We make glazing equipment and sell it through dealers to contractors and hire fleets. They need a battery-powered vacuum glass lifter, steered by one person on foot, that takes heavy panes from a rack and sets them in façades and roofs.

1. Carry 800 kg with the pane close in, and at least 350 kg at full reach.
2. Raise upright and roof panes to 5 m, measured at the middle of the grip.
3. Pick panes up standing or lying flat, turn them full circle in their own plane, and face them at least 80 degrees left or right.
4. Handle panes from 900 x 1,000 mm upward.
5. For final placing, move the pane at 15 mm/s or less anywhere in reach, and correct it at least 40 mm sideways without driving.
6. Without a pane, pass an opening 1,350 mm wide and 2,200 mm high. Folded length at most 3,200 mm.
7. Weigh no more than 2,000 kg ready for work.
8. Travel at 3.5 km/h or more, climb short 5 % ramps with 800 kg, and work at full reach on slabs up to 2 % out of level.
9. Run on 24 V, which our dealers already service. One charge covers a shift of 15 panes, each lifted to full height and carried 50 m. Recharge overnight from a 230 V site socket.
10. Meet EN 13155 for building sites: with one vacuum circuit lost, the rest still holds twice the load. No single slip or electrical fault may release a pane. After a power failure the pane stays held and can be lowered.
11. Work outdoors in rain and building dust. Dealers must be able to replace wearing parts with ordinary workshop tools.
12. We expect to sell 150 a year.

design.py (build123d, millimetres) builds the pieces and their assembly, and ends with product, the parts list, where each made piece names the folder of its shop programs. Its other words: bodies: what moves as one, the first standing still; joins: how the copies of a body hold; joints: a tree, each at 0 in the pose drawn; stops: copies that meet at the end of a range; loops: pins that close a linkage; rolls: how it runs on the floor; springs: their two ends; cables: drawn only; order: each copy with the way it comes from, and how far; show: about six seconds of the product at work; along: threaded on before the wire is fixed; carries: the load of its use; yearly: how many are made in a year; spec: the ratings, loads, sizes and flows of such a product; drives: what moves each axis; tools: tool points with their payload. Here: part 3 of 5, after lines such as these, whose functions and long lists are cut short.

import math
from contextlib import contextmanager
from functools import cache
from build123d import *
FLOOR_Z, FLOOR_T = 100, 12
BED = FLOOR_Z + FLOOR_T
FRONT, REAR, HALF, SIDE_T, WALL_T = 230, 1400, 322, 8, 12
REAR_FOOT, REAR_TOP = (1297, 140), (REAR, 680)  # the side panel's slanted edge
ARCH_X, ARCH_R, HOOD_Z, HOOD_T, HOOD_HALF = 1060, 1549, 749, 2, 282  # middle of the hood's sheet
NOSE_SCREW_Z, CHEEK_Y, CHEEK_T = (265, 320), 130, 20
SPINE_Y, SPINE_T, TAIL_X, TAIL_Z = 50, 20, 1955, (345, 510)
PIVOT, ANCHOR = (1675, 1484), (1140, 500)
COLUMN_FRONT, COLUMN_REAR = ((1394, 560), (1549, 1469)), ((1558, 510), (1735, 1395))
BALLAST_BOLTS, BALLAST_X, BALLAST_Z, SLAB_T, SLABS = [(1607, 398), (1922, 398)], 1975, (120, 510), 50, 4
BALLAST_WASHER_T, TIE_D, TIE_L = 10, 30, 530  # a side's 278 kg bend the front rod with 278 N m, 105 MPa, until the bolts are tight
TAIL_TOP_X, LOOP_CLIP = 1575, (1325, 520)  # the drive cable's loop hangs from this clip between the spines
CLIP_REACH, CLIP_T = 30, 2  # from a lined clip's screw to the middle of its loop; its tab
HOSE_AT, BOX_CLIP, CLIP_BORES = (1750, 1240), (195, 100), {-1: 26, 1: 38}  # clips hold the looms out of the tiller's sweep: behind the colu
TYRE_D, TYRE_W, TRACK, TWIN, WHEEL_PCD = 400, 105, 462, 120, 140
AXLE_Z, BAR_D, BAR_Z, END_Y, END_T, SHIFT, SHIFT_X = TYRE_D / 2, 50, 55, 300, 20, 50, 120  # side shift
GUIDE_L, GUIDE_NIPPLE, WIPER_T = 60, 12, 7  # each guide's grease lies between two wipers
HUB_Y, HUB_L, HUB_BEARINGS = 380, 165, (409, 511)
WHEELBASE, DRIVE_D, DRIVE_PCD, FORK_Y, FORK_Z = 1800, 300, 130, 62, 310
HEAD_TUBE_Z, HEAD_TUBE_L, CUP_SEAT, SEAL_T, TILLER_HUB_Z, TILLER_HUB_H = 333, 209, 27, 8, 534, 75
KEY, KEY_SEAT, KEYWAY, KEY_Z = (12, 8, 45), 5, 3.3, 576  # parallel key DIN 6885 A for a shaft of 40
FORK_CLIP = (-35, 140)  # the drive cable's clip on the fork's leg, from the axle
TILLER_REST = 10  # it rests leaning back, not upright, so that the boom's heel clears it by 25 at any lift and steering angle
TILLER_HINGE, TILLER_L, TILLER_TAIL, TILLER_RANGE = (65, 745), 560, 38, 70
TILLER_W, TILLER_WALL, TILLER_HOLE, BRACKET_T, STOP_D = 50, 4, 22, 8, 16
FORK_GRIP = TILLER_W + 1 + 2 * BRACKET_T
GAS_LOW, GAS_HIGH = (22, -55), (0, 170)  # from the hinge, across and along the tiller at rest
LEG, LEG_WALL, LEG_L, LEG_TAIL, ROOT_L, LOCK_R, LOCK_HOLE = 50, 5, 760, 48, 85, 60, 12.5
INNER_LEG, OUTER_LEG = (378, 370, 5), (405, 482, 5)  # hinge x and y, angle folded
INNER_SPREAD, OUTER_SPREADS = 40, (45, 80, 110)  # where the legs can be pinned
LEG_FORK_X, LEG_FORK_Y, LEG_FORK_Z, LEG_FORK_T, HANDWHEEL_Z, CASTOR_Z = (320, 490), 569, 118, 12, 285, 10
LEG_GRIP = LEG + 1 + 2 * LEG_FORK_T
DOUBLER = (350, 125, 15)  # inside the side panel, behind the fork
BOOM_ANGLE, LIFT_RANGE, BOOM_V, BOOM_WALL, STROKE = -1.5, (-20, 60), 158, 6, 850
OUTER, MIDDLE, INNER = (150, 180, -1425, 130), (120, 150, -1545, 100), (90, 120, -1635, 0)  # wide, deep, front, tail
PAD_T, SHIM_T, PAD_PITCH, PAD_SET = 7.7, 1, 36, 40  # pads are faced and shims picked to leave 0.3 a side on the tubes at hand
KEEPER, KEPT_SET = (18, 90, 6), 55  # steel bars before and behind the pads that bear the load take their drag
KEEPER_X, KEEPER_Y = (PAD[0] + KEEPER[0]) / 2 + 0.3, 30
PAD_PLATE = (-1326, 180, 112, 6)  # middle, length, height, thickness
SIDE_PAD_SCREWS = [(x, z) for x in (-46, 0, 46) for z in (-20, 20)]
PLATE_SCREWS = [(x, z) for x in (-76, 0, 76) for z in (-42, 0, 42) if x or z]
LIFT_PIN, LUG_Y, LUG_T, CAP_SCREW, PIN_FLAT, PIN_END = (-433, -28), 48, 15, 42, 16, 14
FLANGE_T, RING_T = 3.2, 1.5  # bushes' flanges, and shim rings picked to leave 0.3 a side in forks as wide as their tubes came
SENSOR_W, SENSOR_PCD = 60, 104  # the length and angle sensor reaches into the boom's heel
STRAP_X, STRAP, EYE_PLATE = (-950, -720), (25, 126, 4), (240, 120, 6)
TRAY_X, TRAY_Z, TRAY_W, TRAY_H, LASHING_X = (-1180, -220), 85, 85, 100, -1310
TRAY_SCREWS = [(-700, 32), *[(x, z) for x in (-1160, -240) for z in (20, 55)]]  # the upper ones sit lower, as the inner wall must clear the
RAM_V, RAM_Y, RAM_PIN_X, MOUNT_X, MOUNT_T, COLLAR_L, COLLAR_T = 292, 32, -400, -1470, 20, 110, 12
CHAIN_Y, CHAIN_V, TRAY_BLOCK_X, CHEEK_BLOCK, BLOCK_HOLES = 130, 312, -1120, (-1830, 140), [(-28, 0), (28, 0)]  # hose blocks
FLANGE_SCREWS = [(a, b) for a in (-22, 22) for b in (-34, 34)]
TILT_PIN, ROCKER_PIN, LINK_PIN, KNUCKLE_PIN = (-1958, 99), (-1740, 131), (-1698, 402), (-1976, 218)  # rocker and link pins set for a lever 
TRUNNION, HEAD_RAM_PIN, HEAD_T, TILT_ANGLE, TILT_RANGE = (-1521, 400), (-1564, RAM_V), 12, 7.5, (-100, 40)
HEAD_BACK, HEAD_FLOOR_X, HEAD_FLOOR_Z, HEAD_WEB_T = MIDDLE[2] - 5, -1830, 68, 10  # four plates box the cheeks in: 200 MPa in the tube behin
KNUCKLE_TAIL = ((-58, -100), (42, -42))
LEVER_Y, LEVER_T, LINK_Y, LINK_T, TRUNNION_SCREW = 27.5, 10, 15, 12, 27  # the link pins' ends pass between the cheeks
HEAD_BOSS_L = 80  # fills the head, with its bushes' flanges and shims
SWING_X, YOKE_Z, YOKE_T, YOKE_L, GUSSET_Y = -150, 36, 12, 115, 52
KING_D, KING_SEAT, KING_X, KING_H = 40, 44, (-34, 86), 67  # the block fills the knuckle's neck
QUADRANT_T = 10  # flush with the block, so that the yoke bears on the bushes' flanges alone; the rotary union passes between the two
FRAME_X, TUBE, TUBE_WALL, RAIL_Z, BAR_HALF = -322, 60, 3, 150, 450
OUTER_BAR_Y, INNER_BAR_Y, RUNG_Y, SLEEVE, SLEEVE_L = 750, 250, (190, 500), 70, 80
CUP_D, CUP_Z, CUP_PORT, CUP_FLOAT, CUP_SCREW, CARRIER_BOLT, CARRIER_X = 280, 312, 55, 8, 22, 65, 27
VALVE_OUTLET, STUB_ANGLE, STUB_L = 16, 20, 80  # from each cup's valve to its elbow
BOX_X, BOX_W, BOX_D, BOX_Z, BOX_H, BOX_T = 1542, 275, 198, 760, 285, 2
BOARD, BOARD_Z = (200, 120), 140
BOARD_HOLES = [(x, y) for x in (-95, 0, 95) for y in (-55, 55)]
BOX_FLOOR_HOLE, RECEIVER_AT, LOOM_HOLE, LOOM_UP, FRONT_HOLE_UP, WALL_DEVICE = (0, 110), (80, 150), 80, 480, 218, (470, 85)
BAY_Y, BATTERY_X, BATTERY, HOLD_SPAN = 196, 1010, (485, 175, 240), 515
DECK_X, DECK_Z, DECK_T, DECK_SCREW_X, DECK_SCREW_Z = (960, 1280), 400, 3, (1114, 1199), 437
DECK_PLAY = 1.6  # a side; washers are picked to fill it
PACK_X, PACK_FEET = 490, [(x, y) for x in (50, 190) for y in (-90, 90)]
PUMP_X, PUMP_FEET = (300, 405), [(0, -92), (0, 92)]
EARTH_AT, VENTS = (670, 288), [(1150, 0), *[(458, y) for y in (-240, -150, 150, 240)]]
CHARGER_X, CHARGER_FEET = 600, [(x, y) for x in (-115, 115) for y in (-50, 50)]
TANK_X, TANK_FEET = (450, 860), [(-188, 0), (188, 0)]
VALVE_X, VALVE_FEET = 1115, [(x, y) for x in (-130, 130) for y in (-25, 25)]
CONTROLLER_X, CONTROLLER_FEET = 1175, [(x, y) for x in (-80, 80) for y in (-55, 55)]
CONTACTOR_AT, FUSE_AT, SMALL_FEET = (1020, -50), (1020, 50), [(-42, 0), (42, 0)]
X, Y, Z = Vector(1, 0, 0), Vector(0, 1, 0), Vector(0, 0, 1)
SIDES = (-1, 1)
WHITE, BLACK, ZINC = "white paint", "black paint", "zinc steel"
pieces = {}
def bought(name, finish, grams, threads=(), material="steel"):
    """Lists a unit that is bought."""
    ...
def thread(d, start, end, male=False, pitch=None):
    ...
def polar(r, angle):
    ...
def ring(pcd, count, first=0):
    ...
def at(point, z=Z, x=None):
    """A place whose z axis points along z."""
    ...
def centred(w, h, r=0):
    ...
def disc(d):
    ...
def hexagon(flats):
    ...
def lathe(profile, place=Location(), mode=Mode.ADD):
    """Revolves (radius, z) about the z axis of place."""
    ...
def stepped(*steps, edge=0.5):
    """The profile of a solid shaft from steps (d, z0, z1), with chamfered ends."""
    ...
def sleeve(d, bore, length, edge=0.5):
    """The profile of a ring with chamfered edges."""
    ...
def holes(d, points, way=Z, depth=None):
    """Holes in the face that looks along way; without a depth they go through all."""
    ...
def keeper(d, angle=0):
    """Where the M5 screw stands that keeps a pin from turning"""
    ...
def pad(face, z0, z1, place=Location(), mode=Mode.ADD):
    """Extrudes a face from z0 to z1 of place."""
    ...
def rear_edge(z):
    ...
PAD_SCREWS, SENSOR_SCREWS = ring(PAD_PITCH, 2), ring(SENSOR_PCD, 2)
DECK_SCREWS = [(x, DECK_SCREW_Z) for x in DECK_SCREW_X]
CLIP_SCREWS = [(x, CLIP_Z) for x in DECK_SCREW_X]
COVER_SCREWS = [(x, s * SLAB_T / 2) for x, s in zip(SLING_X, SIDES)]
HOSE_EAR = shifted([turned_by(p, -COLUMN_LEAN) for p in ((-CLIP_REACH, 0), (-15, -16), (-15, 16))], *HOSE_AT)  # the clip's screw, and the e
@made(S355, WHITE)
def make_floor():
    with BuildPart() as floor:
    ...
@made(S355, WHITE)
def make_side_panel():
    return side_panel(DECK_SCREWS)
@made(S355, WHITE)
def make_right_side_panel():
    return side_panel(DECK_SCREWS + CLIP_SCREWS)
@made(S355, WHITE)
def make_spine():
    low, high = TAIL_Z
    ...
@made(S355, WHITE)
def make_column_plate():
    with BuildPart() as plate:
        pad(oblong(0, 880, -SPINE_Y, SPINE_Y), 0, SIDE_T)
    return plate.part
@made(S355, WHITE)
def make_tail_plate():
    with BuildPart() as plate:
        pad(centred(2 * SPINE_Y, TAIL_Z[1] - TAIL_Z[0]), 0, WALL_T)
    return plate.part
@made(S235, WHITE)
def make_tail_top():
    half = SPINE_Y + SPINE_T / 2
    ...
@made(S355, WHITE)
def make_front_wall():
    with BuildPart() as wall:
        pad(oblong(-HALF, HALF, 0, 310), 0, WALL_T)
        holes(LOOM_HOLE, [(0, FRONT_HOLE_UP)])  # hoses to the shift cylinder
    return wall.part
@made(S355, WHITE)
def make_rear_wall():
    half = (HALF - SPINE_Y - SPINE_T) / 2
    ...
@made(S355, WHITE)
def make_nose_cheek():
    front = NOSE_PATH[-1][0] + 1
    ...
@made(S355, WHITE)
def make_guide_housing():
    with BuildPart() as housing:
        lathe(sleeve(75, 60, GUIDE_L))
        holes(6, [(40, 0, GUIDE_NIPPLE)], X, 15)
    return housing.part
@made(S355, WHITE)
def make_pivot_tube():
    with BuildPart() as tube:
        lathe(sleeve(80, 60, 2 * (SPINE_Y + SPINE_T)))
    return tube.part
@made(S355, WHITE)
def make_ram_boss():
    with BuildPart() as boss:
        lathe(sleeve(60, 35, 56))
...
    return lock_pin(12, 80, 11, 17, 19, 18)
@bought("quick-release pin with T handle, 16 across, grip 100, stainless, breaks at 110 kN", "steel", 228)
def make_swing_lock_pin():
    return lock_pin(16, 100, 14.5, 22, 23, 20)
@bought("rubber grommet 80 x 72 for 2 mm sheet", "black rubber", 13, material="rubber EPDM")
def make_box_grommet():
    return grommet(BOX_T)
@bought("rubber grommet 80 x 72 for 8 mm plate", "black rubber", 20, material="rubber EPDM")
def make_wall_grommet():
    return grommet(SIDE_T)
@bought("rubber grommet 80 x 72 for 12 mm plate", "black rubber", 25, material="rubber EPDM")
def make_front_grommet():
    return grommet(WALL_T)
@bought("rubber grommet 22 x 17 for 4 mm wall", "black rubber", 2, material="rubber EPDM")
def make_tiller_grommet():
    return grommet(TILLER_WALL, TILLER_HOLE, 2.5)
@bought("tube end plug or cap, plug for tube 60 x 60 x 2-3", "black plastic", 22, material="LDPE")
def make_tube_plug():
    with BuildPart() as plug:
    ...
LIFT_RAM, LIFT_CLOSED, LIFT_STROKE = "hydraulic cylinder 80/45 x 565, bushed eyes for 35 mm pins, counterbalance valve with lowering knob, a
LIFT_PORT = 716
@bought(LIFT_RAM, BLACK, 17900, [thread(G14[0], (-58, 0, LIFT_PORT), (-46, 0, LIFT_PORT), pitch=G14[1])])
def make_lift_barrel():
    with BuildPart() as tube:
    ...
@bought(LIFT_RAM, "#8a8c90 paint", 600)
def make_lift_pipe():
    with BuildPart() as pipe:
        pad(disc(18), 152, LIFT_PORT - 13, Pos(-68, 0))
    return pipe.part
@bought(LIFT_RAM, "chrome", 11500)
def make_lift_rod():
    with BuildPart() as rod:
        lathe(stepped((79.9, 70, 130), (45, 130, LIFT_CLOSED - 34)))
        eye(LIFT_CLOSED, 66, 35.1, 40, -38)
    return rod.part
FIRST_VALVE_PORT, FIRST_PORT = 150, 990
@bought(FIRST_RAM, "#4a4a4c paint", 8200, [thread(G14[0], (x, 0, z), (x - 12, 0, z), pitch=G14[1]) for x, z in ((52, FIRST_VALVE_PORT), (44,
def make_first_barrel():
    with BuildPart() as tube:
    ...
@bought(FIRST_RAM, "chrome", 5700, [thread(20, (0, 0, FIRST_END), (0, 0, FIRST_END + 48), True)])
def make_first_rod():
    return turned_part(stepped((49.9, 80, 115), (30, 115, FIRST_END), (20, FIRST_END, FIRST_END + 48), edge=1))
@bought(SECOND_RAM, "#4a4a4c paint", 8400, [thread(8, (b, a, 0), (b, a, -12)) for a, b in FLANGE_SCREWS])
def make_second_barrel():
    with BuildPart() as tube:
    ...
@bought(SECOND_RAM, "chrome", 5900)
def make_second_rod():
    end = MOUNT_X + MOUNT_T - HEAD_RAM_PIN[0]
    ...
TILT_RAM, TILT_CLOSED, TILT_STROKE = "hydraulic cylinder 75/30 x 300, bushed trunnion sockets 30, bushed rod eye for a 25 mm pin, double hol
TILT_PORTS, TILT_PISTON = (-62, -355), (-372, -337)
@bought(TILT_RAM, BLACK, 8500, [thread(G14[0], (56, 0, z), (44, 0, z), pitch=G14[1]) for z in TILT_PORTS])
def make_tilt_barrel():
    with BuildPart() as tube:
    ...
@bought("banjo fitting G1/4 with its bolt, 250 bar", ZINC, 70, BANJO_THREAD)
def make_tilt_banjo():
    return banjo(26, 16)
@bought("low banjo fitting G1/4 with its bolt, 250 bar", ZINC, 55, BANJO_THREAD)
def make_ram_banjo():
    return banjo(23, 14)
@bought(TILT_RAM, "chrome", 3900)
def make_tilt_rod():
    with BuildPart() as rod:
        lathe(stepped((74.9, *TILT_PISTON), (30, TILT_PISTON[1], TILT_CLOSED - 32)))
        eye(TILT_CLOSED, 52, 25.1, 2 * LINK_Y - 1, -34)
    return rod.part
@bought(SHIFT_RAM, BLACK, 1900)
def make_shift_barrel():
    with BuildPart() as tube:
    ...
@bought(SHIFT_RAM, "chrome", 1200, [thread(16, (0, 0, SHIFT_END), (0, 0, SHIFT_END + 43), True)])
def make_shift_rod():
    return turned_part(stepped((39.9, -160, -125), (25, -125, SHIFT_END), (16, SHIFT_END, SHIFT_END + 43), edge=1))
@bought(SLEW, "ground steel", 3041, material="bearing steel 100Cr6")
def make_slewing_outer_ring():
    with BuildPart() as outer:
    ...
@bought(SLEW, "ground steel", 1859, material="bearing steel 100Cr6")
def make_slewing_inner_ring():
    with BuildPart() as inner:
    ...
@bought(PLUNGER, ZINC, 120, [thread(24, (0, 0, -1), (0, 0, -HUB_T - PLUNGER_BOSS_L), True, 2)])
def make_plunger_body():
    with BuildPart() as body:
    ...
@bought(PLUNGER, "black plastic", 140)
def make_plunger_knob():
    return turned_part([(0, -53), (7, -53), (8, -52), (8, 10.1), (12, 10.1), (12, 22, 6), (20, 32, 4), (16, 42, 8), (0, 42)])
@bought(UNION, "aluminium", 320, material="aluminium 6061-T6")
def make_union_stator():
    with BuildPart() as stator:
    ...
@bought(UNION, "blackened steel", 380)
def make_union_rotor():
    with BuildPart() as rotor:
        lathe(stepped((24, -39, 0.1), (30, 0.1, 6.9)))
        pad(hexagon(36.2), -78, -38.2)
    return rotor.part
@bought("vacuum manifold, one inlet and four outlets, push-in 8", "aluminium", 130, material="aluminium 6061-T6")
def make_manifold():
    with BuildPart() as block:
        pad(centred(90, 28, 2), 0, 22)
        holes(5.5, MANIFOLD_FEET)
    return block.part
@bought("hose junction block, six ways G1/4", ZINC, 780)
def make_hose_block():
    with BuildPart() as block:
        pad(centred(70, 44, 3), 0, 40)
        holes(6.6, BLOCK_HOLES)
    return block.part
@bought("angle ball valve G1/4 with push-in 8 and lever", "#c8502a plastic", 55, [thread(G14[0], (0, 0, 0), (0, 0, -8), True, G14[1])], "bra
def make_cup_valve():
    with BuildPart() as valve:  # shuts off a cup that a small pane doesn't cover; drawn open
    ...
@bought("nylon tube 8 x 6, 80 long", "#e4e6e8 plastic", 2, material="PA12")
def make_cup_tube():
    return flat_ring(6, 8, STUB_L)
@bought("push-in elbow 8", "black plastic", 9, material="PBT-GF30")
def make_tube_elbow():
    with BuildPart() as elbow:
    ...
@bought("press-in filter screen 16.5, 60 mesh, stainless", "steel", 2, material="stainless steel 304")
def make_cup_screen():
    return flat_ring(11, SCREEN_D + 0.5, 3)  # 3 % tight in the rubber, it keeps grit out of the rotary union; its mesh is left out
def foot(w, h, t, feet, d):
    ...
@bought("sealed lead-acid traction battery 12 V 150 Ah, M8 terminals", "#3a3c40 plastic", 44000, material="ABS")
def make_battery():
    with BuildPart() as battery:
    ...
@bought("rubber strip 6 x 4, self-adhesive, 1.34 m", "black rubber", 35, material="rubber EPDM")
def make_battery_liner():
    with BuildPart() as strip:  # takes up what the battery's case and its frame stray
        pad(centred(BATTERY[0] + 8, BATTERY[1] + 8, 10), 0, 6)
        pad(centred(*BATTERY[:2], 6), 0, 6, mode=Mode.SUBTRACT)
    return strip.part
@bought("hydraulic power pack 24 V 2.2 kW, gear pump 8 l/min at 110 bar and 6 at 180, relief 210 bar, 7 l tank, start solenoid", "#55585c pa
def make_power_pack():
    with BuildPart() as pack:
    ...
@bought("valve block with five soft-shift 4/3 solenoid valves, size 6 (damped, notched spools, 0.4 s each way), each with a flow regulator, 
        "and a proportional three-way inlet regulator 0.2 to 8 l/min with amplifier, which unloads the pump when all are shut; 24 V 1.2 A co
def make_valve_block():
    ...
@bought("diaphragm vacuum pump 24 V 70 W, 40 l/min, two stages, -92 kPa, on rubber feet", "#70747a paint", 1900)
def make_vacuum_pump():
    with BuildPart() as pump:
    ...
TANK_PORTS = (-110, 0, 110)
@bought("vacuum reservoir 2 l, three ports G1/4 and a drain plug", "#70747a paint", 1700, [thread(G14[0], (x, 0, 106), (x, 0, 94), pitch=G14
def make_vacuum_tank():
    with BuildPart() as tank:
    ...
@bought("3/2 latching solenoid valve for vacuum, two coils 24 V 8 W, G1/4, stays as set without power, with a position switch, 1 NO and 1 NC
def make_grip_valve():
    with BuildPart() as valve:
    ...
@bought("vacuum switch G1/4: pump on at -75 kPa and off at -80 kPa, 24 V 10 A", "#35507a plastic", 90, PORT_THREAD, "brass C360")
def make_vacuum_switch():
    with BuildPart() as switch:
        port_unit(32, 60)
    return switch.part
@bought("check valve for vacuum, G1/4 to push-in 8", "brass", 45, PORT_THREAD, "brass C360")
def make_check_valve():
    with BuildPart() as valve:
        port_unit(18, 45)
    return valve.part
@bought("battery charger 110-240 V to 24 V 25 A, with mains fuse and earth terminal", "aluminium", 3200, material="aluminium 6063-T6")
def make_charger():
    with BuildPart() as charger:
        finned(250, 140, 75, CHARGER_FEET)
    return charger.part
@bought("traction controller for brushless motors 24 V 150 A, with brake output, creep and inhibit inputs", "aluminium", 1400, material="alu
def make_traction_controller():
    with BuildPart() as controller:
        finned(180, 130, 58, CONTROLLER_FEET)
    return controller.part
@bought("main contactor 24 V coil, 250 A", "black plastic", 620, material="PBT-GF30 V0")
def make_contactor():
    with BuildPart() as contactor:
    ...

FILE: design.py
@bought("fuse holder with main fuse 250 A, charger fuse 40 A, five separate blade fuses and minus bar", "#7a1e1e plastic", 210, material="PBT-GF30 V0")
def make_fuse_holder():
    with BuildPart() as holder:
        foot(100, 50, 4, SMALL_FEET, 6.6)
        pad(centred(64, 46, 6), 3, 42)
    return holder.part


@bought("rated capacity limiter 24 V, two channels, with its own slope sensor, inputs for two pressure transducers and a length and angle sensor, four safety relays",
        "aluminium", 750, material="aluminium A380")
def make_load_limiter():
    with BuildPart() as limiter:  # in the right box
        foot(*BOARD, 1.6, BOARD_HOLES, 3.4)
        pad(centred(BOARD[0] - 24, BOARD[1] - 24, 8), 1, 36)
    return limiter.part


REEL = "draw-wire length sensor 4 m with inclinometer, two channels 4 to 20 mA, flange mounted, wire end M6, IP67"


@bought(REEL, "black plastic", 480, material="aluminium 6061-T6")
def make_boom_sensor():
    with BuildPart() as sensor:
        pad(centred(SENSOR_PCD + 18, SENSOR_W + 14, 8), 0, 3)
        pad(centred(SENSOR_W, SENSOR_W, 6), -90, 0)
        holes(6.6, SENSOR_SCREWS)
    return sensor.part


@bought("wire clamp screw M6 for a draw wire of 1", ZINC, 5, [thread(6, (0, 0, 0), (0, 0, -9), True)])
def make_wire_clamp():
    with BuildPart() as clamp:
        lathe(stepped((6, -9, 0)))
        pad(hexagon(10), 0, 5)
        holes(1.2, [(0, 0)])
    return clamp.part


# ---------------------------------------------------------------- panel devices for 22.3 mm holes, IEC 60947-5-1
PANEL_THREAD = [thread(22, (0, 0, -0.5), (0, 0, -14), True, 1.5)]


def panel_device(head, deep=40):
    return turned_part([(0, -deep), (10, -deep), (10, -14), (11, -14), (11, 0), *head])


@bought("fixing ring M22x1.5", "grey plastic", 4, [thread(22, (0, 0, 0), (0, 0, 6), pitch=1.5)], "PA6")
def make_fixing_ring():
    return turned_part(sleeve(29, 22, 6, 0.3))


@bought("emergency stop button 22 mm, 60 mm head, twist release, 2 NC", "red plastic", 70, PANEL_THREAD, "PA6")
def make_stop_button():
    return panel_device([(18, 0), (18, 26), (12, 30), (12, 42), (30, 46, 2), (30, 60, 8), (0, 63)], 47)


@bought("joystick switch 22 mm, four ways, spring return, 24 V 3 A", "black plastic", 110, PANEL_THREAD, "PA6")
def make_joystick():
    return panel_device([(22, 0), (22, 12), (17, 18), (18, 25), (12, 32), (12, 38), (6, 46), (6, 66), (11, 74, 5), (11, 92, 8), (0, 92)], 70)


@bought("key cam switch 22 mm, four positions (off, tiller, boxes, radio), 8 contacts, 24 V 6 A", "steel", 60, PANEL_THREAD, "PA6")
def make_key_switch():
    return panel_device([(15, 0), (15, 10), (10, 14), (0, 14)])


@bought("push button 22 mm, flush, 2 NO, 24 V 6 A", "green plastic", 40, PANEL_THREAD, "PA6")
def make_push_button():
    return panel_device([(15, 0), (15, 11), (11, 11), (11, 9), (0, 9)])


@bought("push button 22 mm, sunk in a guard collar, 2 NO, 24 V 6 A", "black plastic", 45, PANEL_THREAD, "PA6")
def make_release_button():
    return panel_device([(15, 0), (15, 15), (12, 15), (12, 7), (0, 7)])


@bought("potentiometer 22 mm with knob, 10 kohm, IP65", "black plastic", 35, PANEL_THREAD, "PA6")
def make_speed_knob():
    return panel_device([(15, 0), (15, 8), (11, 9), (10, 20, 2), (0, 20)])


@bought("selector switch 22 mm, three positions, spring return, 2 NO, 24 V 6 A", "black plastic", 50, PANEL_THREAD, "PA6")
def make_shift_switch():
    return panel_device([(15, 0), (15, 10), (9, 12), (8, 22, 2), (0, 22)])


@bought("mains inlet 230 V 10 A with earth pin and cap, IP44, one-hole mounting", "black plastic", 45, PANEL_THREAD, "PA6 V0")
def make_mains_inlet():
    return panel_device([(17, 0), (17, 14, 3), (0, 14)], 45)


@bought("battery isolator 24 V 250 A, M10 terminals, one-hole mounting", "red plastic", 210, PANEL_THREAD, "PA6 V0")
def make_isolator():
    with BuildPart() as switch:
        lathe([(0, -24), (9, -24), (9, -14), (11, -14), (11, 0), (27, 0), (27, 40, 4), (0, 40)])
        pad(centred(19, 6, 2), -44, -24)
        for s in SIDES:
            pad(disc(10), 40, 55, Pos(0, s * 13))
    return switch.part


@bought("charge meter 22 mm, 24 V", "black plastic", 30, PANEL_THREAD, "PA6")
def make_charge_meter():
    return panel_device([(16, 0), (16, 9), (14, 11), (0, 11)])


@bought("flashing buzzer 22 mm, 24 V 20 mA, with a back-up cell", "#d8a020 plastic", 25, PANEL_THREAD, "PC")
def make_buzzer():
    return panel_device([(14.5, 0), (14.5, 13, 4), (0, 13)])


@bought("panel vacuum gauge 50, -100 to 0 kPa, rear entry, limit contacts at -72 kPa, 1 NO and 1 NC, 24 V 0.5 A", "steel", 110, PANEL_THREAD)
def make_vacuum_gauge():
    return panel_device([(26, 0), (26, 20), (23, 20), (23, 18), (0, 18)])


FILTER_PORTS = [(x, 32, 16) for x in (-9, 9)]  # to the grip valve, and to the cups


@bought("vacuum filter, 40 micron, clear bowl with water trap and drain cock, push-in 8, gauge port in its M22 neck", "#c8ccd0 plastic", 130, PANEL_THREAD, "PC")
def make_vacuum_filter():
    with BuildPart() as bowl:
        lathe([(0, -18), (5, -18), (5, -14), (11, -14), (11, 0), (18, 0), (18, 85, 10), (5, 85), (5, 98), (0, 98)])
        pad(centred(40, 40, 5), 0, 30)
        for port in FILTER_PORTS:
            pad(disc(13), -14, 0, at(port, Y))
    return bowl.part


@bought("radio remote receiver 24 V, 12 channels and two monitored stop relays, one-hole mounting; its handset has a stop button", "#e06a1e plastic", 260, PANEL_THREAD, "ABS")
def make_radio_receiver():
    with BuildPart() as receiver:  # its aerial stands through the panel
        lathe([(0, -30), (6, -30), (6, -14), (11, -14), (11, 0), (0, 0)])
        pad(centred(60, 50, 5), 0, 90)
    return receiver.part


# ---------------------------------------------------------------- assembly: places, bodies, joins and order
places, bodies, joins, springs = {}, {"chassis": []}, [], []
levels, members, now = [[]], [[]], {"body": "chassis", "frame": Location()}
STANDARD = {"Screw": "ISO4762", "Button screw": "ISO7380", "Flat screw": "ISO10642", "Bolt": "ISO4017"}


def on(body, frame=Location()):
    """What follows belongs to this body and is placed in this frame."""
    now.update(body=body, frame=frame)


def spot(frame, point=(0, 0, 0)):
    return [round(v, 4) for v in (frame * Location(Vector(point))).position]


def heading(frame, way):
    return [round(v, 7) for v in (Location((0, 0, 0), frame.orientation) * Location(Vector(way).normalized())).position]


def put(piece, place, way=None, travel=300, body=None, together=False, more=(), **joined):
    """One copy and its step. It comes from way in the current frame, or else along its own z."""
    whole = now["frame"] * place
    places.setdefault(piece, []).append(whole)
    name = f"{piece}-{len(places[piece])}"
    bodies.setdefault(body or now["body"], []).append(name)
    members[-1].append(name)
    if together:
        levels[-1][-1]["put"].append(name)
    else:
        levels[-1].append({"put": [name], **way_in(heading(whole, Z) if way is None else way, travel, way is None), **dict(more)})
    for kind, others in joined.items():
        joins.extend([name, other, kind] for other in ([others] if isinstance(others, str) else others))
    return name


def way_in(way, travel, in_world=False):
    frame = Location() if in_world else now["frame"]
    if isinstance(way, list) and isinstance(way[0], Vector):
        return {"path": [[v * move.length for v in heading(frame, move)] for move in way]}
    return {"from": heading(frame, way), "travel": travel}


@contextmanager
def group(name, way=Z, travel=300, frame=Location(), more=()):
    """What is put inside is built aside, and then goes in as one."""
    levels.append([])
    members.append([])
    yield members[-1]
    steps, inside = levels.pop(), members.pop()
    members[-1].extend(inside)
    before, now["frame"] = now["frame"], frame
    levels[-1] += [{"group": name, "steps": steps}, {"put": ["@" + name], **way_in(way, travel), **dict(more)}]
    now["frame"] = before

def screws(kind, d, length, place, points=((0, 0),), body=None, way=None):
    """Screws whose heads bear on the XY plane of place; those without a lock nut go in with threadlocker."""
    piece = f"{kind} M{d}x{length}"
    pieces[piece] = {"bought": f"{STANDARD[kind]} M{d}x{length}", "finish": ZINC}
    return [put(piece, place * Pos(*p), way, length + 5, together=k > 0, body=body) for k, p in enumerate(points)]


def nuts(d, place, points=((0, 0),), travel=25, more=()):
    piece = f"Lock nut M{d}"
    pieces[piece] = {"bought": f"ISO7040 M{d}", "finish": ZINC}
    return [put(piece, place * Pos(*p), travel=travel, together=k > 0, more=more) for k, p in enumerate(points)]


def pinned(piece, place, shim=None):
    """A headed pin with its shim ring, circlip and keeper screw; its head bears on the XY plane of place."""
    d, grip, head_t, *greased = PINS[piece]
    name, (groove, t, *_) = put(piece, place, travel=grip + 10), CLIPS[d]
    if shim:
        put(shim, place * at((0, 0, RING_T - grip), -Z), travel=12)
    pieces[f"Circlip {d}"] = {"bought": f"shaft circlip DIN 471 {d} x {t}, groove {groove} x {t + 0.1:.1f}", "material": "spring steel", "finish": "blackened steel", "grams": round(d * d / 290, 1)}
    put(f"Circlip {d}", place * at((0, 0, -grip - 0.35), -Z), travel=12, snap=name)
    screws("Flat screw", 5, 12, place * Pos(0, 0, head_t), [keeper(d)])
    if greased:
        put("Grease nipple", place * Pos(0, 0, head_t), travel=15)
    return name


def upright(y, x=0, z=0):
    """For a plate drawn in x and z, whose thickness runs from y toward -y."""
    return at((x, y, z), -Y, X)


def both_sides(inner, t, x=0, z=0):
    return [(-1, upright(-inner, x, z)), (1, upright(inner + t, x, z))]


def outward(side, y, x=0, z=0):
    return at((x, side * y, z), side * Y, X)


def toward(a, b):
    return Vector(b[0] - a[0], 0, b[1] - a[1]).normalized()


def flat(point, y=0):
    return Vector(point[0], y, point[1])


def pushed(copies, move):
    return {"aside": {name: [v * move.length for v in heading(now["frame"], move)] for name in copies}}


BOOM = Location(flat(PIVOT)) * Rot(0, BOOM_ANGLE, 0)
HEAD = BOOM * Location(flat(TILT_PIN)) * Rot(0, TILT_ANGLE, 0)
SWING, FRAME = HEAD * Pos(SWING_X, 0, 0), HEAD * Pos(FRAME_X, 0, 0)
STEER = Pos(WHEELBASE, 0, 0)
TILLER_AT = STEER * Location(flat(TILLER_HINGE)) * Rot(0, TILLER_REST, 0)
LIFT_TOP = spot(BOOM, flat(LIFT_PIN))[::2]
LIFT = at(flat(ANCHOR), toward(ANCHOR, LIFT_TOP))
LIFT_OUT = math.dist(ANCHOR, LIFT_TOP) - LIFT_CLOSED
TILT = at(flat(TRUNNION), toward(TRUNNION, LINK_PIN), Y.cross(toward(TRUNNION, LINK_PIN)))
TILT_OUT = math.dist(TRUNNION, LINK_PIN) - TILT_CLOSED
HAND = {-1: "left", 1: "right"}
LEGS = [(f"{HAND[s]} {which} leg", s, *leg, spread) for s in SIDES for which, leg, spread in (("inner", INNER_LEG, INNER_SPREAD), ("outer", OUTER_LEG, OUTER_SPREADS[-1]))]
SLANT = toward(REAR_FOOT, REAR_TOP)
REAR_WALLS = {s: at(Vector(rear_edge(BED), s * BAY_Y, BED) + SLANT.cross(Y) * SIDE_T * (s < 0), s * SLANT.cross(Y), SLANT) for s in SIDES}


def rear_face(side, up, out=0):
    """A place on the outside of a rear wall; its z axis points to the rear."""
    return at(Vector(rear_edge(BED), side * (BAY_Y + out), BED) + SLANT * up, Y.cross(SLANT), SLANT)


CUPS = [(s * y, z) for z in (CUP_Z, -CUP_Z) for s, y in ((-1, OUTER_BAR_Y), (-1, INNER_BAR_Y), (1, INNER_BAR_Y), (1, OUTER_BAR_Y))]
BOXES = {s: at((BOX_X, s * (SPINE_Y + SPINE_T), BOX_Z), s * Y, -s * X) for s in SIDES}


LOOM_CLIPS = {-1: "Hose clip", 1: "Loom clip"}
SPINE_CLIP = at((LOOP_CLIP[0], -SPINE_Y, LOOP_CLIP[1]), Y, X)
LEG_CLIP = at((FORK_CLIP[0], -FORK_Y - 20, DRIVE_D / 2 + FORK_CLIP[1]), -Y, -Z)


def ear_clip(side):
    return at(flat(HOSE_EAR[0], side * (SPINE_Y + SPINE_T)), side * Y, toward(HOSE_EAR[0], HOSE_AT))


def box_clip(side, end=1):
    """On the rear wall of a box, or with end -1 on its front wall."""
    return at((BOX_X + end * BOX_W / 2, side * (BOX_CLIP[1] + CLIP_REACH), BOX_Z + BOX_CLIP[0]), end * X, -side * Y)


def guide(side, which):
    """A guide's housing, from its inner end; its nipple points forward, and on the upper ones down past the nose cover."""
    return at((0, side * (CHEEK_Y - 20), AXLE_Z + which * BAR_Z), side * Y, -X - Z * (which > 0))


def clipped(piece, place, length):
    put(piece, place, travel=40)
    screws("Button screw", 6, length, place * Pos(0, 0, CLIP_T))


def weld_chassis():
    """MAG fillet welds, in a fixture."""
    floor = put("Floor", Pos(0, 0, FLOOR_Z))
    for s in SIDES:
        put("Battery frame", Pos(BATTERY_X, s * BAY_Y, BED), weld=floor)
    spines = [put("Spine", place, Z, weld=floor) for _, place in both_sides(SPINE_Y, SPINE_T)]
    front, rear = toward(*COLUMN_FRONT), toward(*COLUMN_REAR)
    put("Column plate", at(flat(COLUMN_FRONT[0]) + front * 30, Y.cross(front), front), front.cross(Y), weld=spines)
    put("Column plate", at(flat(COLUMN_REAR[0]) + rear * 12, rear.cross(Y), rear), Y.cross(rear), weld=spines)
    tube = put("Head tube", Pos(WHEELBASE, 0, HEAD_TUBE_Z), weld=spines)
    for x, touches in ((WHEELBASE - 50 - WALL_T, [tube]), (WHEELBASE + 50, [tube]), (TAIL_X - WALL_T, [])):
        put("Tail plate", at((x, 0, sum(TAIL_Z) / 2), X), Z, weld=spines + touches)
    put("Tail top", Pos(0, 0, TAIL_Z[1]), [Z * 45, X * 450], weld=spines)
    put("Pivot tube", upright(SPINE_Y + SPINE_T, *PIVOT), -Y, weld=spines)
    for s, spine in zip(SIDES, spines):
        put("Ram boss", outward(s, 20.5, *ANCHOR), weld=spine)
    wall = put("Front wall", at((FRONT, 0, BED), X), -X, weld=[floor, *spines])
    for (s, place), (_, cheek_at), spine in zip(both_sides(HALF, SIDE_T), both_sides(CHEEK_Y, CHEEK_T), spines):
        back = put("Rear wall", REAR_WALLS[s], Z, 700, weld=[floor, spine])
        panel = put("Side panel" if s < 0 else "Right side panel", place, s * Y, weld=[floor, wall, back])
        cheek = put("Nose cheek", cheek_at, -X, weld=wall)
        for a in SIDES:
            put("Guide housing", guide(s, a), weld=cheek)
        put("Doubler", dict(both_sides(HALF - DOUBLER[2], DOUBLER[2], FRONT + WALL_T, BED))[s], Z, weld=[floor, wall, panel])
        plates = [put("Leg fork plate", at((0, 0, low + LEG_FORK_T * (s < 0)), s * Z, X), s * Y, weld=panel) for low in (LEG_FORK_Z, LEG_FORK_Z + LEG_GRIP - LEG_FORK_T)]
        for x, y in LEG_STOPS:
            put("Leg stop", Pos(x, s * y, LEG_FORK_Z), travel=LEG_GRIP + 5, weld=plates)
    put("Front grommet", at((FRONT, 0, BED + FRONT_HOLE_UP), -X), travel=25, snap=wall)
    for s in SIDES:
        put("Wall grommet", rear_face(s, LOOM_UP), travel=20, snap=f"Rear wall-{1 + (s > 0)}")
        put("Large bush", outward(s, SPINE_Y + SPINE_T, *PIVOT), travel=60, press="Pivot tube-1")
        for k, a in enumerate(SIDES):
            housing, place = f"Guide housing-{2 + s + k}", guide(s, a)
            lining = put("Guide bush", place * Pos(0, 0, GUIDE_L), travel=60, press=housing)
            put("Guide wiper", place * Pos(0, 0, GUIDE_L + FLANGE_T), travel=20, press=lining)
            put("Guide wiper", place * at((0, 0, WIPER_T), -Z), travel=20, press=housing)
            put("Grease nipple", place * at((75 / 2, 0, GUIDE_NIPPLE), X), travel=15)
    put("Drive cable clip", SPINE_CLIP, travel=30)
    screws("Button screw", 6, 30, outward(-1, SPINE_Y + SPINE_T, *LOOP_CLIP))
    nuts(6, at((LOOP_CLIP[0], CLIP_T - SPINE_Y, LOOP_CLIP[1]), Y), travel=15)
    for s in SIDES:
        clipped(LOOM_CLIPS[s], ear_clip(s), 16)


def bearing(place, housing, shaft):
    """A taper roller bearing whose cup's back lies on the XY plane of place."""
    put("Bearing cup", place, travel=150, body=housing)
    put("Bearing cone", place, body=shaft, together=True)


def fit_axle():
    ram = at((SHIFT_X, -CHEEK_Y - CHEEK_T, AXLE_Z), -Y, Z)
    put("Shift barrel", ram, travel=250)
    put("Shift rod", ram * Pos(0, 0, SHIFT), body="axle", together=True)
    screws("Screw", 8, 30, ram * Pos(0, 0, 12), [(b, a) for a, b in FLANGE_SCREWS])
    on("axle")
    for a in SIDES:
        put("Guide bar", upright(0, 0, AXLE_Z + a * BAR_Z), travel=550)
    for s in SIDES:
        wheel = f"{HAND[s]} wheels"
        with group(f"{HAND[s]} axle end", s * Y, 100):
            end = put("Axle end", outward(-s, -END_Y - END_T, 0, AXLE_Z))
            put("Stub axle", outward(s, END_Y, 0, AXLE_Z), weld=end)
        screws("Bolt", 20, 50, outward(s, END_Y + END_T, 0, AXLE_Z), [(0, -BAR_Z), (0, BAR_Z)])
        if s < 0:
            nuts(16, outward(s, END_Y + END_T, SHIFT_X, AXLE_Z))
        on(wheel)
        with group(f"{HAND[s]} hub", s * Y, 200):
            hub = put("Hub barrel", outward(s, HUB_Y, 0, AXLE_Z))
            put("Hub flange", outward(s, TRACK - TWIN / 2 - 18, 0, AXLE_Z), weld=hub)
            bearing(outward(-s, -HUB_BEARINGS[0], 0, AXLE_Z), wheel, "axle")
            put("Hub seal", outward(s, HUB_Y, 0, AXLE_Z), -s * Y, 30, press=hub)
        bearing(outward(s, HUB_BEARINGS[1], 0, AXLE_Z), wheel, "axle")
        put("Bearing shim", outward(s, HUB_BEARINGS[1] + 18, 0, AXLE_Z), travel=40, body="axle")
        put("End washer", outward(s, HUB_BEARINGS[1] + 19, 0, AXLE_Z), travel=40, body="axle")
        screws("Screw", 16, 35, outward(s, HUB_BEARINGS[1] + 25, 0, AXLE_Z), body="axle")
        put("Hub cap", outward(s, HUB_Y + HUB_L, 0, AXLE_Z), travel=40, snap=hub)
        for a in SIDES:
            place = outward(s, TRACK + a * TWIN / 2, 0, AXLE_Z)
            put("Wheel rim", place)
            put("Tyre", place, together=True)
            if a < 0:
                put("Wheel spacer", place * Pos(0, 0, 3))
        screws("Bolt", 14, 140, place * Pos(0, 0, 3), ring(WHEEL_PCD, 6))
        on("axle")


def fit_steering():
    on("fork", STEER)
    lower, upper = at((0, 0, HEAD_TUBE_Z), Z), at((0, 0, HEAD_TUBE_Z + HEAD_TUBE_L), -Z)  # the head tube's ends, looking in

    def sealed_bearing(end, way):
        bearing(end * at((0, 0, CUP_SEAT), -Z), "chassis", "fork")  # packed with grease
        put("Steering seal", end, way, 100, body="chassis", press="Head tube-1")
    sealed_bearing(lower, -Z)
    with group("fork", -Z, 300):
        crown = put("Fork crown", Pos(0, 0, FORK_Z))
        put("Fork leg", upright(-FORK_Y, 0, DRIVE_D / 2), -Z, weld=crown)
        put("Steering shaft", Pos(0, 0, FORK_Z), weld=crown)
        screws("Screw", 10, 16, Pos(60, 0, FORK_Z + 20))
        axle = at((0, 0, DRIVE_D / 2), Y, X)
        put("Drive motor", axle)
        put("Drive brake", axle, together=True)
        put("Drive wheel", axle, together=True, body="rear wheel")
        put("Drive tyre", axle, together=True, body="rear wheel")
        screws("Screw", 8, 35, upright(-FORK_Y - 20, 0, DRIVE_D / 2), DRIVE_SCREWS)
        clipped("Drive cable clip", LEG_CLIP, 16)
    sealed_bearing(upper, Z)
    put("Steering key", at((20 - KEY_SEAT, 0, KEY_Z), X), travel=30)
    with group("tiller bracket", Z, 100):
        hub = put("Tiller hub", Pos(0, 0, TILLER_HUB_Z))
        plates = [put("Tiller plate", place, Z, weld=hub) for _, place in both_sides(TILLER_W / 2 + 0.5, BRACKET_T, *TILLER_HINGE)]
        on("fork", TILLER_AT)
        put("Tiller stop", upright(FORK_GRIP / 2, *TILLER_STOP), weld=plates)
        put("Spring stud", outward(1, TILLER_W / 2 + 0.5, *GAS_LOW), weld=plates[1])
    on("fork", STEER)
    put("Bearing shim", Pos(0, 0, TILLER_HUB_Z + TILLER_HUB_H - 1), [Z * 20, -X * 100])
    put("End washer", Pos(0, 0, TILLER_HUB_Z + TILLER_HUB_H), [Z * 20, -X * 100])
    screws("Screw", 16, 35, Pos(0, 0, TILLER_HUB_Z + TILLER_HUB_H + 6))
    on("tiller", TILLER_AT)
    with group("tiller", Z, 150, TILLER_AT):
        tube = put("Tiller tube", Location())
        put("Spring stud", outward(1, TILLER_W / 2, *GAS_HIGH), weld=tube)
        put("Tiller grommet", at((-TILLER_W / 2, 0, 90), -X), travel=15, snap=tube)
        top = Pos(0, 0, TILLER_L)
        put("Tiller head", top)
        for s in SIDES:
            put("Tiller throttle", top * outward(s, 62, *THROTTLE) * Rot(0, 0, 50 * s), together=True)
            put("Tiller button", top * outward(s, 62, 35, 88) * Rot(0, 0, -45 * s), together=True)
        put("Belly switch", top * upright(0, 92, 211.5) * Rot(0, 0, math.degrees(math.atan2(-73, 60))), together=True)
        screws("Button screw", 8, 16, at((TILLER_W / 2, 0, 0), X), [(0, z) for z in TILLER_SCREW_Z])
    on("fork", TILLER_AT)
    pinned("Hinge pin", Rot(0, -TILLER_REST, 0) * upright(-FORK_GRIP / 2))
    gas = at(flat(GAS_HIGH, 54.5), toward(GAS_LOW, GAS_HIGH))
    put("Gas spring tube", gas, Y, 50, body="gas tube")
    put("Gas spring rod", gas * Pos(0, 0, 232 - math.dist(GAS_LOW, GAS_HIGH)), together=True, body="gas rod")
    put("Gas spring screw", outward(1, TILLER_W / 2 + 25.5, *GAS_LOW), travel=40)
    put("Gas spring screw", outward(1, TILLER_W / 2 + 25, *GAS_HIGH), travel=40, body="tiller")


def fit_ballast_and_legs():
    on("chassis")
    inner = SPINE_Y + SPINE_T
    for x, z in BALLAST_BOLTS:
        put("Ballast rod", upright(0, x, z), travel=TIE_L)
    for s in SIDES:  # the slabs are hoisted onto the two rods one by one, and hang there until the bolts go in
        for k in range(SLABS):
            put("Ballast slab" if k else "Inner ballast slab", dict(both_sides(inner + k * SLAB_T, SLAB_T))[s], s * Y)
        for x, z in BALLAST_BOLTS:
            put("Ballast washer", outward(s, inner + SLABS * SLAB_T, x, z), travel=40)
            screws("Bolt", 16, 45, outward(s, inner + SLABS * SLAB_T + BALLAST_WASHER_T, x, z))
        cover = Pos(0, s * (inner + SLABS * SLAB_T / 2), 0)
        put("Ballast cover", cover, X, 650)
        screws("Button screw", 8, 16, cover * Pos(0, 0, BALLAST_Z[1] + HOOD_T), COVER_SCREWS)
    middle = LEG_FORK_Z + LEG_GRIP / 2
    for name, s, x, y, angle, _ in LEGS:
        frame = at((x, s * y, 0), Z, Vector(*polar(1, s * angle)))
        on(name, frame)
        with group(name, X, 200, frame):
            tube = put("Leg", Pos(0, 0, middle))
            put("Leg root", at((0, 0, middle - s * LEG / 2), s * Z, X), -X, weld=tube)
            put("Leg nut", Pos(LEG_L, 0, middle), X, weld=tube)
            on(name + " screw", frame * Pos(LEG_L, 0, CASTOR_Z + 70))
            put("Castor fork", Location(), -Z)
            put("Castor wheel", upright(0, 18, -45), together=True)
            put("Jam nut", Pos(0, 0, STEM - 30), travel=40)
            put("Handwheel", Pos(0, 0, STEM - 20), travel=40)
        on("chassis", frame * Pos(0, 0, LEG_FORK_Z + LEG_GRIP))
        pinned("Leg pin", Location())
        put("Leg lock pin", Pos(LOCK_R, 0, 0), travel=100, body=name + " lock")


def fit_tub():
    on("chassis")

    def bolted(piece, place, feet, t, d=6, length=16):
        put(piece, place, travel=700)
        screws("Screw", d, length, place * Pos(0, 0, t), feet)
    for x in TANK_X:
        bolted("Vacuum tank", Pos(x, 0, BED), TANK_FEET, 4)
        for piece, port in zip(("Check valve", "Vacuum switch", "Grip valve"), TANK_PORTS):
            put(piece, Pos(x + port, 0, BED + 106))
    put("Lift barrel", LIFT, travel=300, body="lift barrel")
    put("Lift pipe", LIFT, together=True, body="lift barrel", weld="Lift barrel-1")
    put("Lift rod", LIFT * Pos(0, 0, LIFT_OUT), together=True, body="lift rod")
    put("Tilt banjo", LIFT * at((-58, 0, LIFT_PORT), -X), travel=25, body="lift barrel")
    pinned("Ram pin", upright(-RAM_GRIP / 2, *ANCHOR))
    bolted("Power pack", Pos(PACK_X, -BAY_Y, BED), PACK_FEET, 6, 10)
    for x in PUMP_X:
        bolted("Vacuum pump", Pos(x, BAY_Y, BED), PUMP_FEET, 5)
    bolted("Charger", Pos(CHARGER_X, BAY_Y, BED), CHARGER_FEET, 6)
    earth = Pos(*EARTH_AT, BED) * Rot(0, 0, 90)  # on a spot left bare of paint; the screw holds nothing else
    put("Earth lock washer", earth)
    put("Earth lug", earth * Pos(0, 0, 0.7))
    screws("Screw", 6, 12, earth * Pos(0, 0, 1.5))
    inlet, isolator = rear_face(-1, *WALL_DEVICE), rear_face(1, *WALL_DEVICE)
    put("Mains inlet", inlet, travel=60)
    put("Fixing ring", inlet * at((0, 0, -SIDE_T), -Z), travel=50)
    put("Isolator", isolator * at((0, 0, -SIDE_T), -Z), travel=60)
    put("Fixing ring", isolator, travel=50)
    for s, deck_name in zip(SIDES, ("Valve deck", "Controller deck")):
        bay = Pos(BATTERY_X, s * BAY_Y, BED)
        put("Battery liner", bay, travel=700, glue=f"Battery frame-{1 + (s > 0)}")
        put("Battery", bay, travel=700)
        for x, _ in ring(HOLD_SPAN, 2):
            put("Battery rod", bay * Pos(x, 0, 270 - FLOOR_T), travel=600)
        put("Battery bar", bay * Pos(0, 0, BATTERY[2]), travel=400)
        nuts(8, bay * Pos(0, 0, BATTERY[2] + 8), ring(HOLD_SPAN, 2))
        shelf = Pos(0, s * BAY_Y, DECK_Z)
        with group(deck_name.lower(), [-X * 330, Z * 400]):
            put(deck_name, shelf * Rot(0, 0, -90))
            units = [("Valve block", (VALVE_X, 0), VALVE_FEET, 8)] if s < 0 else [
                ("Traction controller", (CONTROLLER_X, 0), CONTROLLER_FEET, 6), ("Contactor", CONTACTOR_AT, SMALL_FEET, 4), ("Fuse holder", FUSE_AT, SMALL_FEET, 4)]
            for piece, where, feet, t in units:
                bolted(piece, shelf * Pos(*where, DECK_T), feet, t, 6, 20)
                nuts(6, shelf * Pos(*where, 0) * Rot(180, 0, 0), feet)
        for (x, z), aside in zip(DECK_SCREWS, (-X * 130, X * 60)):  # past the ram's boss and the valves' coils
            for y in (SPINE_Y + SPINE_T, HALF - DECK_PLAY):
                put("Deck washer", outward(s, y, x, z), [aside, Z * 350])
            screws("Bolt", 8, 20, outward(s, SPINE_Y + SPINE_T + DECK_PLAY + DECK_T, x, z), way=[s * Y * 22, aside, Z * 350])
            screws("Button screw", 8, 25, outward(s, HALF + SIDE_T, x, z))
            nuts(8, outward(-s, DECK_T + DECK_PLAY - HALF, x, z), travel=15)
    for x, z in CLIP_SCREWS:
        screws("Button screw", 8, 22, outward(1, HALF + SIDE_T, x, z))
        put("Cable clip", upright(HALF, x, z), travel=30)
        nuts(8, upright(HALF - 2, x, z), travel=15)


def on_face(face, way, x):
    return at(face + Vector(x, 0, BOOM_V), way, X)


def weld_pad_stops(size, tube):
    face, way = pad_faces(size)[3]
    for a in SIDES:
        put("Pad stop", on_face(face, way, pad_x(size, way, False) + a * KEEPER_X), travel=40, weld=tube)


def tail_pads(size):
    for face, way in pad_faces(size):
        place, wide = on_face(face, way, pad_x(size, way, False)), size == MIDDLE and way.Z
        put("Wide shim" if wide else "Shim", place, travel=40)
        put("Wide tail pad" if wide else "Tail pad", place * Pos(0, 0, SHIM_T), travel=40)
        screws("Flat screw", 6, 16, place * Pos(0, 0, SHIM_T + PAD_T - 1.2), PAD_SCREWS)


def mouth_pad(kind, sheet, face, way, x, sliding, outside=0):
    """A pad with its shim, which go into a boom's mouth while the next boom stands 400 out; the lower one between its keepers, screwed through what lies outside."""
    place = on_face(face, way, x)
    back, path = place * Pos(0, 0, -BOOM_WALL - SHIM_T), [-X * 290, way.cross(X) * 190]

    def keep(x):
        if way.Z < 0:
            put("Pad keeper", place * Pos(x, 0, -BOOM_WALL - KEEPER[2]), path, more=pushed(sliding, -X * 400))
            screws("Button screw", 8, {BOOM_WALL: 18, COLLAR_T: 25}[outside], place * Pos(x, 0, outside), [(0, s * KEEPER_Y) for s in SIDES])
    keep(KEEPER_X)
    with group(f"pad {len(places.get('Pad insert', ())) // 2 + 1}", path, frame=BOOM, more=pushed(sliding, -X * 400)):
        block = put(f"{kind} pad", back * Pos(0, 0, -PAD_T))
        for k, p in enumerate(INSERTS[kind]):
            put("Pad insert", back * Pos(*p), travel=15, together=k > 0, press=block)
        put(sheet, back, travel=15)
    keep(-KEEPER_X)
    return place


def hose_block(place, travel=60):
    put("Hose block", place, travel=travel)
    screws("Screw", 6, 50, place * Pos(0, 0, 40), BLOCK_HOLES)


def build_inner_boom():
    on("inner boom", BOOM)
    tube = put("Inner boom", Pos(0, 0, BOOM_V))
    end = put("Head end plate", at((INNER[2] - HEAD_WEB_T, 0, BOOM_V), X), -X, weld=tube)
    heels = [put("Head heel", at((HEAD_BACK - HEAD_WEB_T, 0, BOOM_V), X, -s * Y), s * Z, weld=tube) for s in SIDES]
    cheeks = [put("Head cheek", place, s * Y, weld=[tube, end, *heels]) for s, place in both_sides(INNER[0] / 2, HEAD_T, *TILT_PIN)]
    put("Head floor", Pos(0, 0, HEAD_FLOOR_Z), -Z, weld=[*cheeks, end, heels[0]])
    put("Wire clamp", at((INNER[2] - HEAD_WEB_T, 0, BOOM_V), -X), travel=20)
    weld_pad_stops(INNER, tube)
    tail_pads(INNER)
    hose_block(at(flat(CHEEK_BLOCK, HEAD_GRIP / 2), Y, Z))


def build_middle_boom():
    on("middle boom", BOOM)
    tube = put("Middle boom", Pos(0, 0, BOOM_V))
    collar = [put(piece, on_face(face, way, MIDDLE[2]), weld=tube)
              for piece, (face, way) in zip(("Collar bar", "Lower collar bar", "Collar side", "Collar side"), pad_faces(MIDDLE)[::-1])]
    put("Ram mount", at((MOUNT_X, 0, RAM_V), X), Z, weld=collar[0])
    weld_pad_stops(MIDDLE, tube)
    tail_pads(MIDDLE)
    hose_block(at((MOUNT_X + MOUNT_T, CHAIN_Y, CHAIN_V), X, Z))
    ram = at((MOUNT_X + MOUNT_T, RAM_Y, RAM_V), -X, Z)
    put("Second barrel", ram, X, 200)
    put("Second rod", ram, together=True, body="second rod")
    for hole in FLANGE_SCREWS:
        screws("Screw", 8, 30, at((MOUNT_X, RAM_Y, RAM_V), -X), [hole])
    with group("inner boom", -X, 1750, BOOM) as inner:
        build_inner_boom()
    on("middle boom", BOOM)
    for face, way in pad_faces(MIDDLE):
        kind, sheet = ("Collar", "Collar shim") if way.Y else ("Mouth", "Shim")
        place = mouth_pad(kind, sheet, face, way, pad_x(MIDDLE, way, True), inner, COLLAR_T)
        screws("Screw", 5, 25, place * Pos(0, 0, COLLAR_T), INSERTS[kind])
    on("inner boom", BOOM)
    put("Eye spacer", at(flat(HEAD_RAM_PIN, 0.25 - INNER[0] / 2), Y), Z)
    pinned("Anchor pin", upright(-HEAD_GRIP / 2, *HEAD_RAM_PIN), "Anchor shim")


def build_boom():
    on("boom", BOOM)
    tube = put("Outer boom", Pos(0, 0, BOOM_V))
    put("Boom end", at((OUTER[3], 0, BOOM_V), X), weld=tube)
    for s, place in both_sides(OUTER[0] / 2, LUG_T):
        put("Pivot lug", place, s * Y, weld=tube)
    for s, place in both_sides(LUG_Y, LUG_T, *LIFT_PIN):
        lug = put("Lift lug", place, -Z, weld=tube)
        put("Ram boss", outward(s, 20.5, *LIFT_PIN), weld=lug)
    along = toward(*LUG_CORNERS[:2])
    put("Lift lug web", at(flat(LIFT_PIN) + flat(LUG_CORNERS[0]), along.cross(Y), along), -X, weld=["Lift lug-1", "Lift lug-2"])
    under, top = pad_faces(OUTER)[2:]
    plate = put("Eye plate", on_face(*top, RAM_PIN_X), weld=tube)
    for y in (-RAM_Y - 13, -RAM_Y + 23):
        put("Lifting eye", upright(y, RAM_PIN_X, RAM_V), Z, weld=plate)
    for x in STRAP_X:
        put("Boom strap", on_face(*under, x), weld=tube)
    put("Mouth plate", on_face(*top, OUTER[2] + PAD_SET), weld=tube)
    plate = put("Lower mouth plate", on_face(*under, OUTER[2] + KEPT_SET), weld=tube)
    put("Lashing eye", upright(5, LASHING_X, BOOM_V - OUTER[1] / 2 - BOOM_WALL), -Z, weld=plate)
    with group("middle boom", -X, 1650, BOOM) as middle:
        build_middle_boom()
    on("boom", BOOM)
    for face, way in pad_faces(OUTER)[:2]:
        place = mouth_pad("Side", "Side shim", face, way, PAD_PLATE[0], middle)
        put("Pad plate", place, travel=50)
        screws("Screw", 6, 12, place * Pos(0, 0, PAD_PLATE[3]), PLATE_SCREWS)
        screws("Screw", 5, 18, place * Pos(0, 0, PAD_PLATE[3]), SIDE_PAD_SCREWS)
    for face, way in pad_faces(OUTER)[2:]:
        place = mouth_pad("Wide mouth", "Wide shim", face, way, pad_x(OUTER, way, True), middle, BOOM_WALL)
        screws("Screw", 5, 18, place * Pos(0, 0, BOOM_WALL), INSERTS["Wide mouth"])
    ram = at((RAM_PIN_X, -RAM_Y, RAM_V), -X, Z)
    put("First barrel", ram, Z, more=pushed(middle, -X * 100))
    put("First rod", ram, together=True, body="middle boom")
    pinned("Lug pin", upright(-RAM_Y - 23, RAM_PIN_X, RAM_V))
    on("middle boom", BOOM)
    nuts(20, at((MOUNT_X, -RAM_Y, RAM_V), -X), travel=30, more=pushed(bodies["inner boom"] + bodies["second rod"], -X * 200))
    on("boom", BOOM)
    for s in SIDES:
        place = at((sum(TRAY_X) / 2, s * OUTER[0] / 2, TRAY_Z), Z, s * Y)
        put("Tray", place, s * Y)
        screws("Button screw", 6, 8, outward(s, OUTER[0] / 2 + 2, 0, TRAY_Z), [(x, -s * z) for x, z in TRAY_SCREWS])
    place = at((TRAY_BLOCK_X, (OUTER[0] + TRAY_W) / 2, TRAY_Z + 2), Z, Y)
    hose_block(place, 120)
    nuts(6, place * at((0, 0, -2), -Z), BLOCK_HOLES)
    heel = at((OUTER[3] + BOOM_WALL, 0, BOOM_V), X)
    put("Boom sensor", heel, travel=110)
    screws("Button screw", 6, 10, heel * Pos(0, 0, 3), SENSOR_SCREWS)
    for place in (at((52, 0, FIRST_VALVE_PORT), X), at((44, 0, FIRST_PORT), X)):
        put("Ram banjo", ram * place, travel=25)


def bushed(boss, place, length, bush="Small bush", shim="Head shim"):
    for s in SIDES:
        end = place * at((0, 0, length * (s > 0)), s * Z)
        put(bush, end, travel=50, press=boss)
        if shim:
            put(shim, end * Pos(0, 0, FLANGE_T), travel=20)  # grease holds it until the pin is in


def fit_head():
    on("rocker", BOOM)
    with group("rocker", Z, 450, BOOM):
        place = upright(HEAD_BOSS_L / 2, *ROCKER_PIN)
        boss = put("Head boss", place)
        for s, y in ((-1, -LEVER_Y), (1, LEVER_Y + LEVER_T)):
            put("Rocker", at(flat(ROCKER_PIN, y), -Y, toward(ROCKER_PIN, LINK_PIN)), s * Y, weld=boss)
        bushed(boss, place, HEAD_BOSS_L)
    on("inner boom", BOOM)
    pinned("Head pin", upright(-HEAD_GRIP / 2, *ROCKER_PIN), "Head shim")
    on("knuckle", HEAD)
    with group("knuckle", -X, 300, HEAD):
        block = put("Kingpin block", Pos(SWING_X, 0, 0))
        plates = [put("Knuckle plate", place, s * Y, weld=block) for s, place in both_sides(LEVER_Y, LEVER_T)]
        boss = put("Head boss", upright(HEAD_BOSS_L / 2), weld=plates)
        along = toward(*KNUCKLE_TAIL)
        put("Knuckle web", at(flat(KNUCKLE_TAIL[0]), along.cross(Y), along), Y.cross(along), weld=plates)
        for z in (-KING_H / 2, KING_H / 2 - QUADRANT_T):
            put("Swing quadrant", Pos(SWING_X, 0, z), -X, weld=[block, *plates])
        bushed(boss, upright(HEAD_BOSS_L / 2), HEAD_BOSS_L)
        bushed(block, Pos(SWING_X, 0, -KING_H / 2), KING_H, "Swing bush", None)
    on("inner boom", BOOM)
    pinned("Head pin", upright(-HEAD_GRIP / 2, *TILT_PIN), "Head shim")
    put("Tilt barrel", TILT, Z, body="tilt barrel")
    put("Tilt rod", TILT * Pos(0, 0, TILT_OUT), together=True, body="tilt rod")
    for z in TILT_PORTS:
        put("Tilt banjo", TILT * at((56, 0, z), X), travel=25, body="tilt barrel")
    for s in SIDES:
        put("Head shim", outward(s, INNER[0] / 2 - RING_T, *TRUNNION), Z, 100)
        place = outward(s, HEAD_GRIP / 2, *TRUNNION)
        put("Trunnion", place, travel=60)
        screws("Button screw", 8, 16, place * Pos(0, 0, 6), TRUNNION_SCREWS)
    on("link", BOOM)
    for y in (-LINK_Y, LINK_Y + LINK_T):
        place = at(flat(KNUCKLE_PIN, y), -Y, toward(KNUCKLE_PIN, LINK_PIN))
        with group(f"link {len(places.get('Tilt link', ())) + 1}", Z, 300, BOOM):
            link = put("Tilt link", place)
            for x in (0, LINK_L):
                put("Link bush", place * Pos(x, 0, 0), travel=30, press=link)
    put("Link spacer", upright(LINK_Y - 0.25, *KNUCKLE_PIN), Z)
    on("knuckle", HEAD)
    pinned("Link pin", at(flat(CRANK, -LEVER_GRIP / 2), -Y, -Z))
    on("rocker", BOOM)
    pinned("Link pin", at(flat(LINK_PIN, -LEVER_GRIP / 2), -Y, toward(LINK_PIN, ROCKER_PIN)))


def cup_port(y, z):
    """On the back of a cup; x points inward along its tube."""
    inward, down = polar(1, STUB_ANGLE)
    return at((-TUBE - CUP_FLOAT, y - math.copysign(CUP_PORT, y), z), X, Vector(0, -math.copysign(inward, y), -math.copysign(down, z)))


def cup_elbow(y, z):
    """The corner of a cup's elbow; z points on along the tube, and x toward the rail."""
    return cup_port(y, z) * at((STUB_L + 20, 0, VALVE_OUTLET), X, Y * math.copysign(1, y * z))
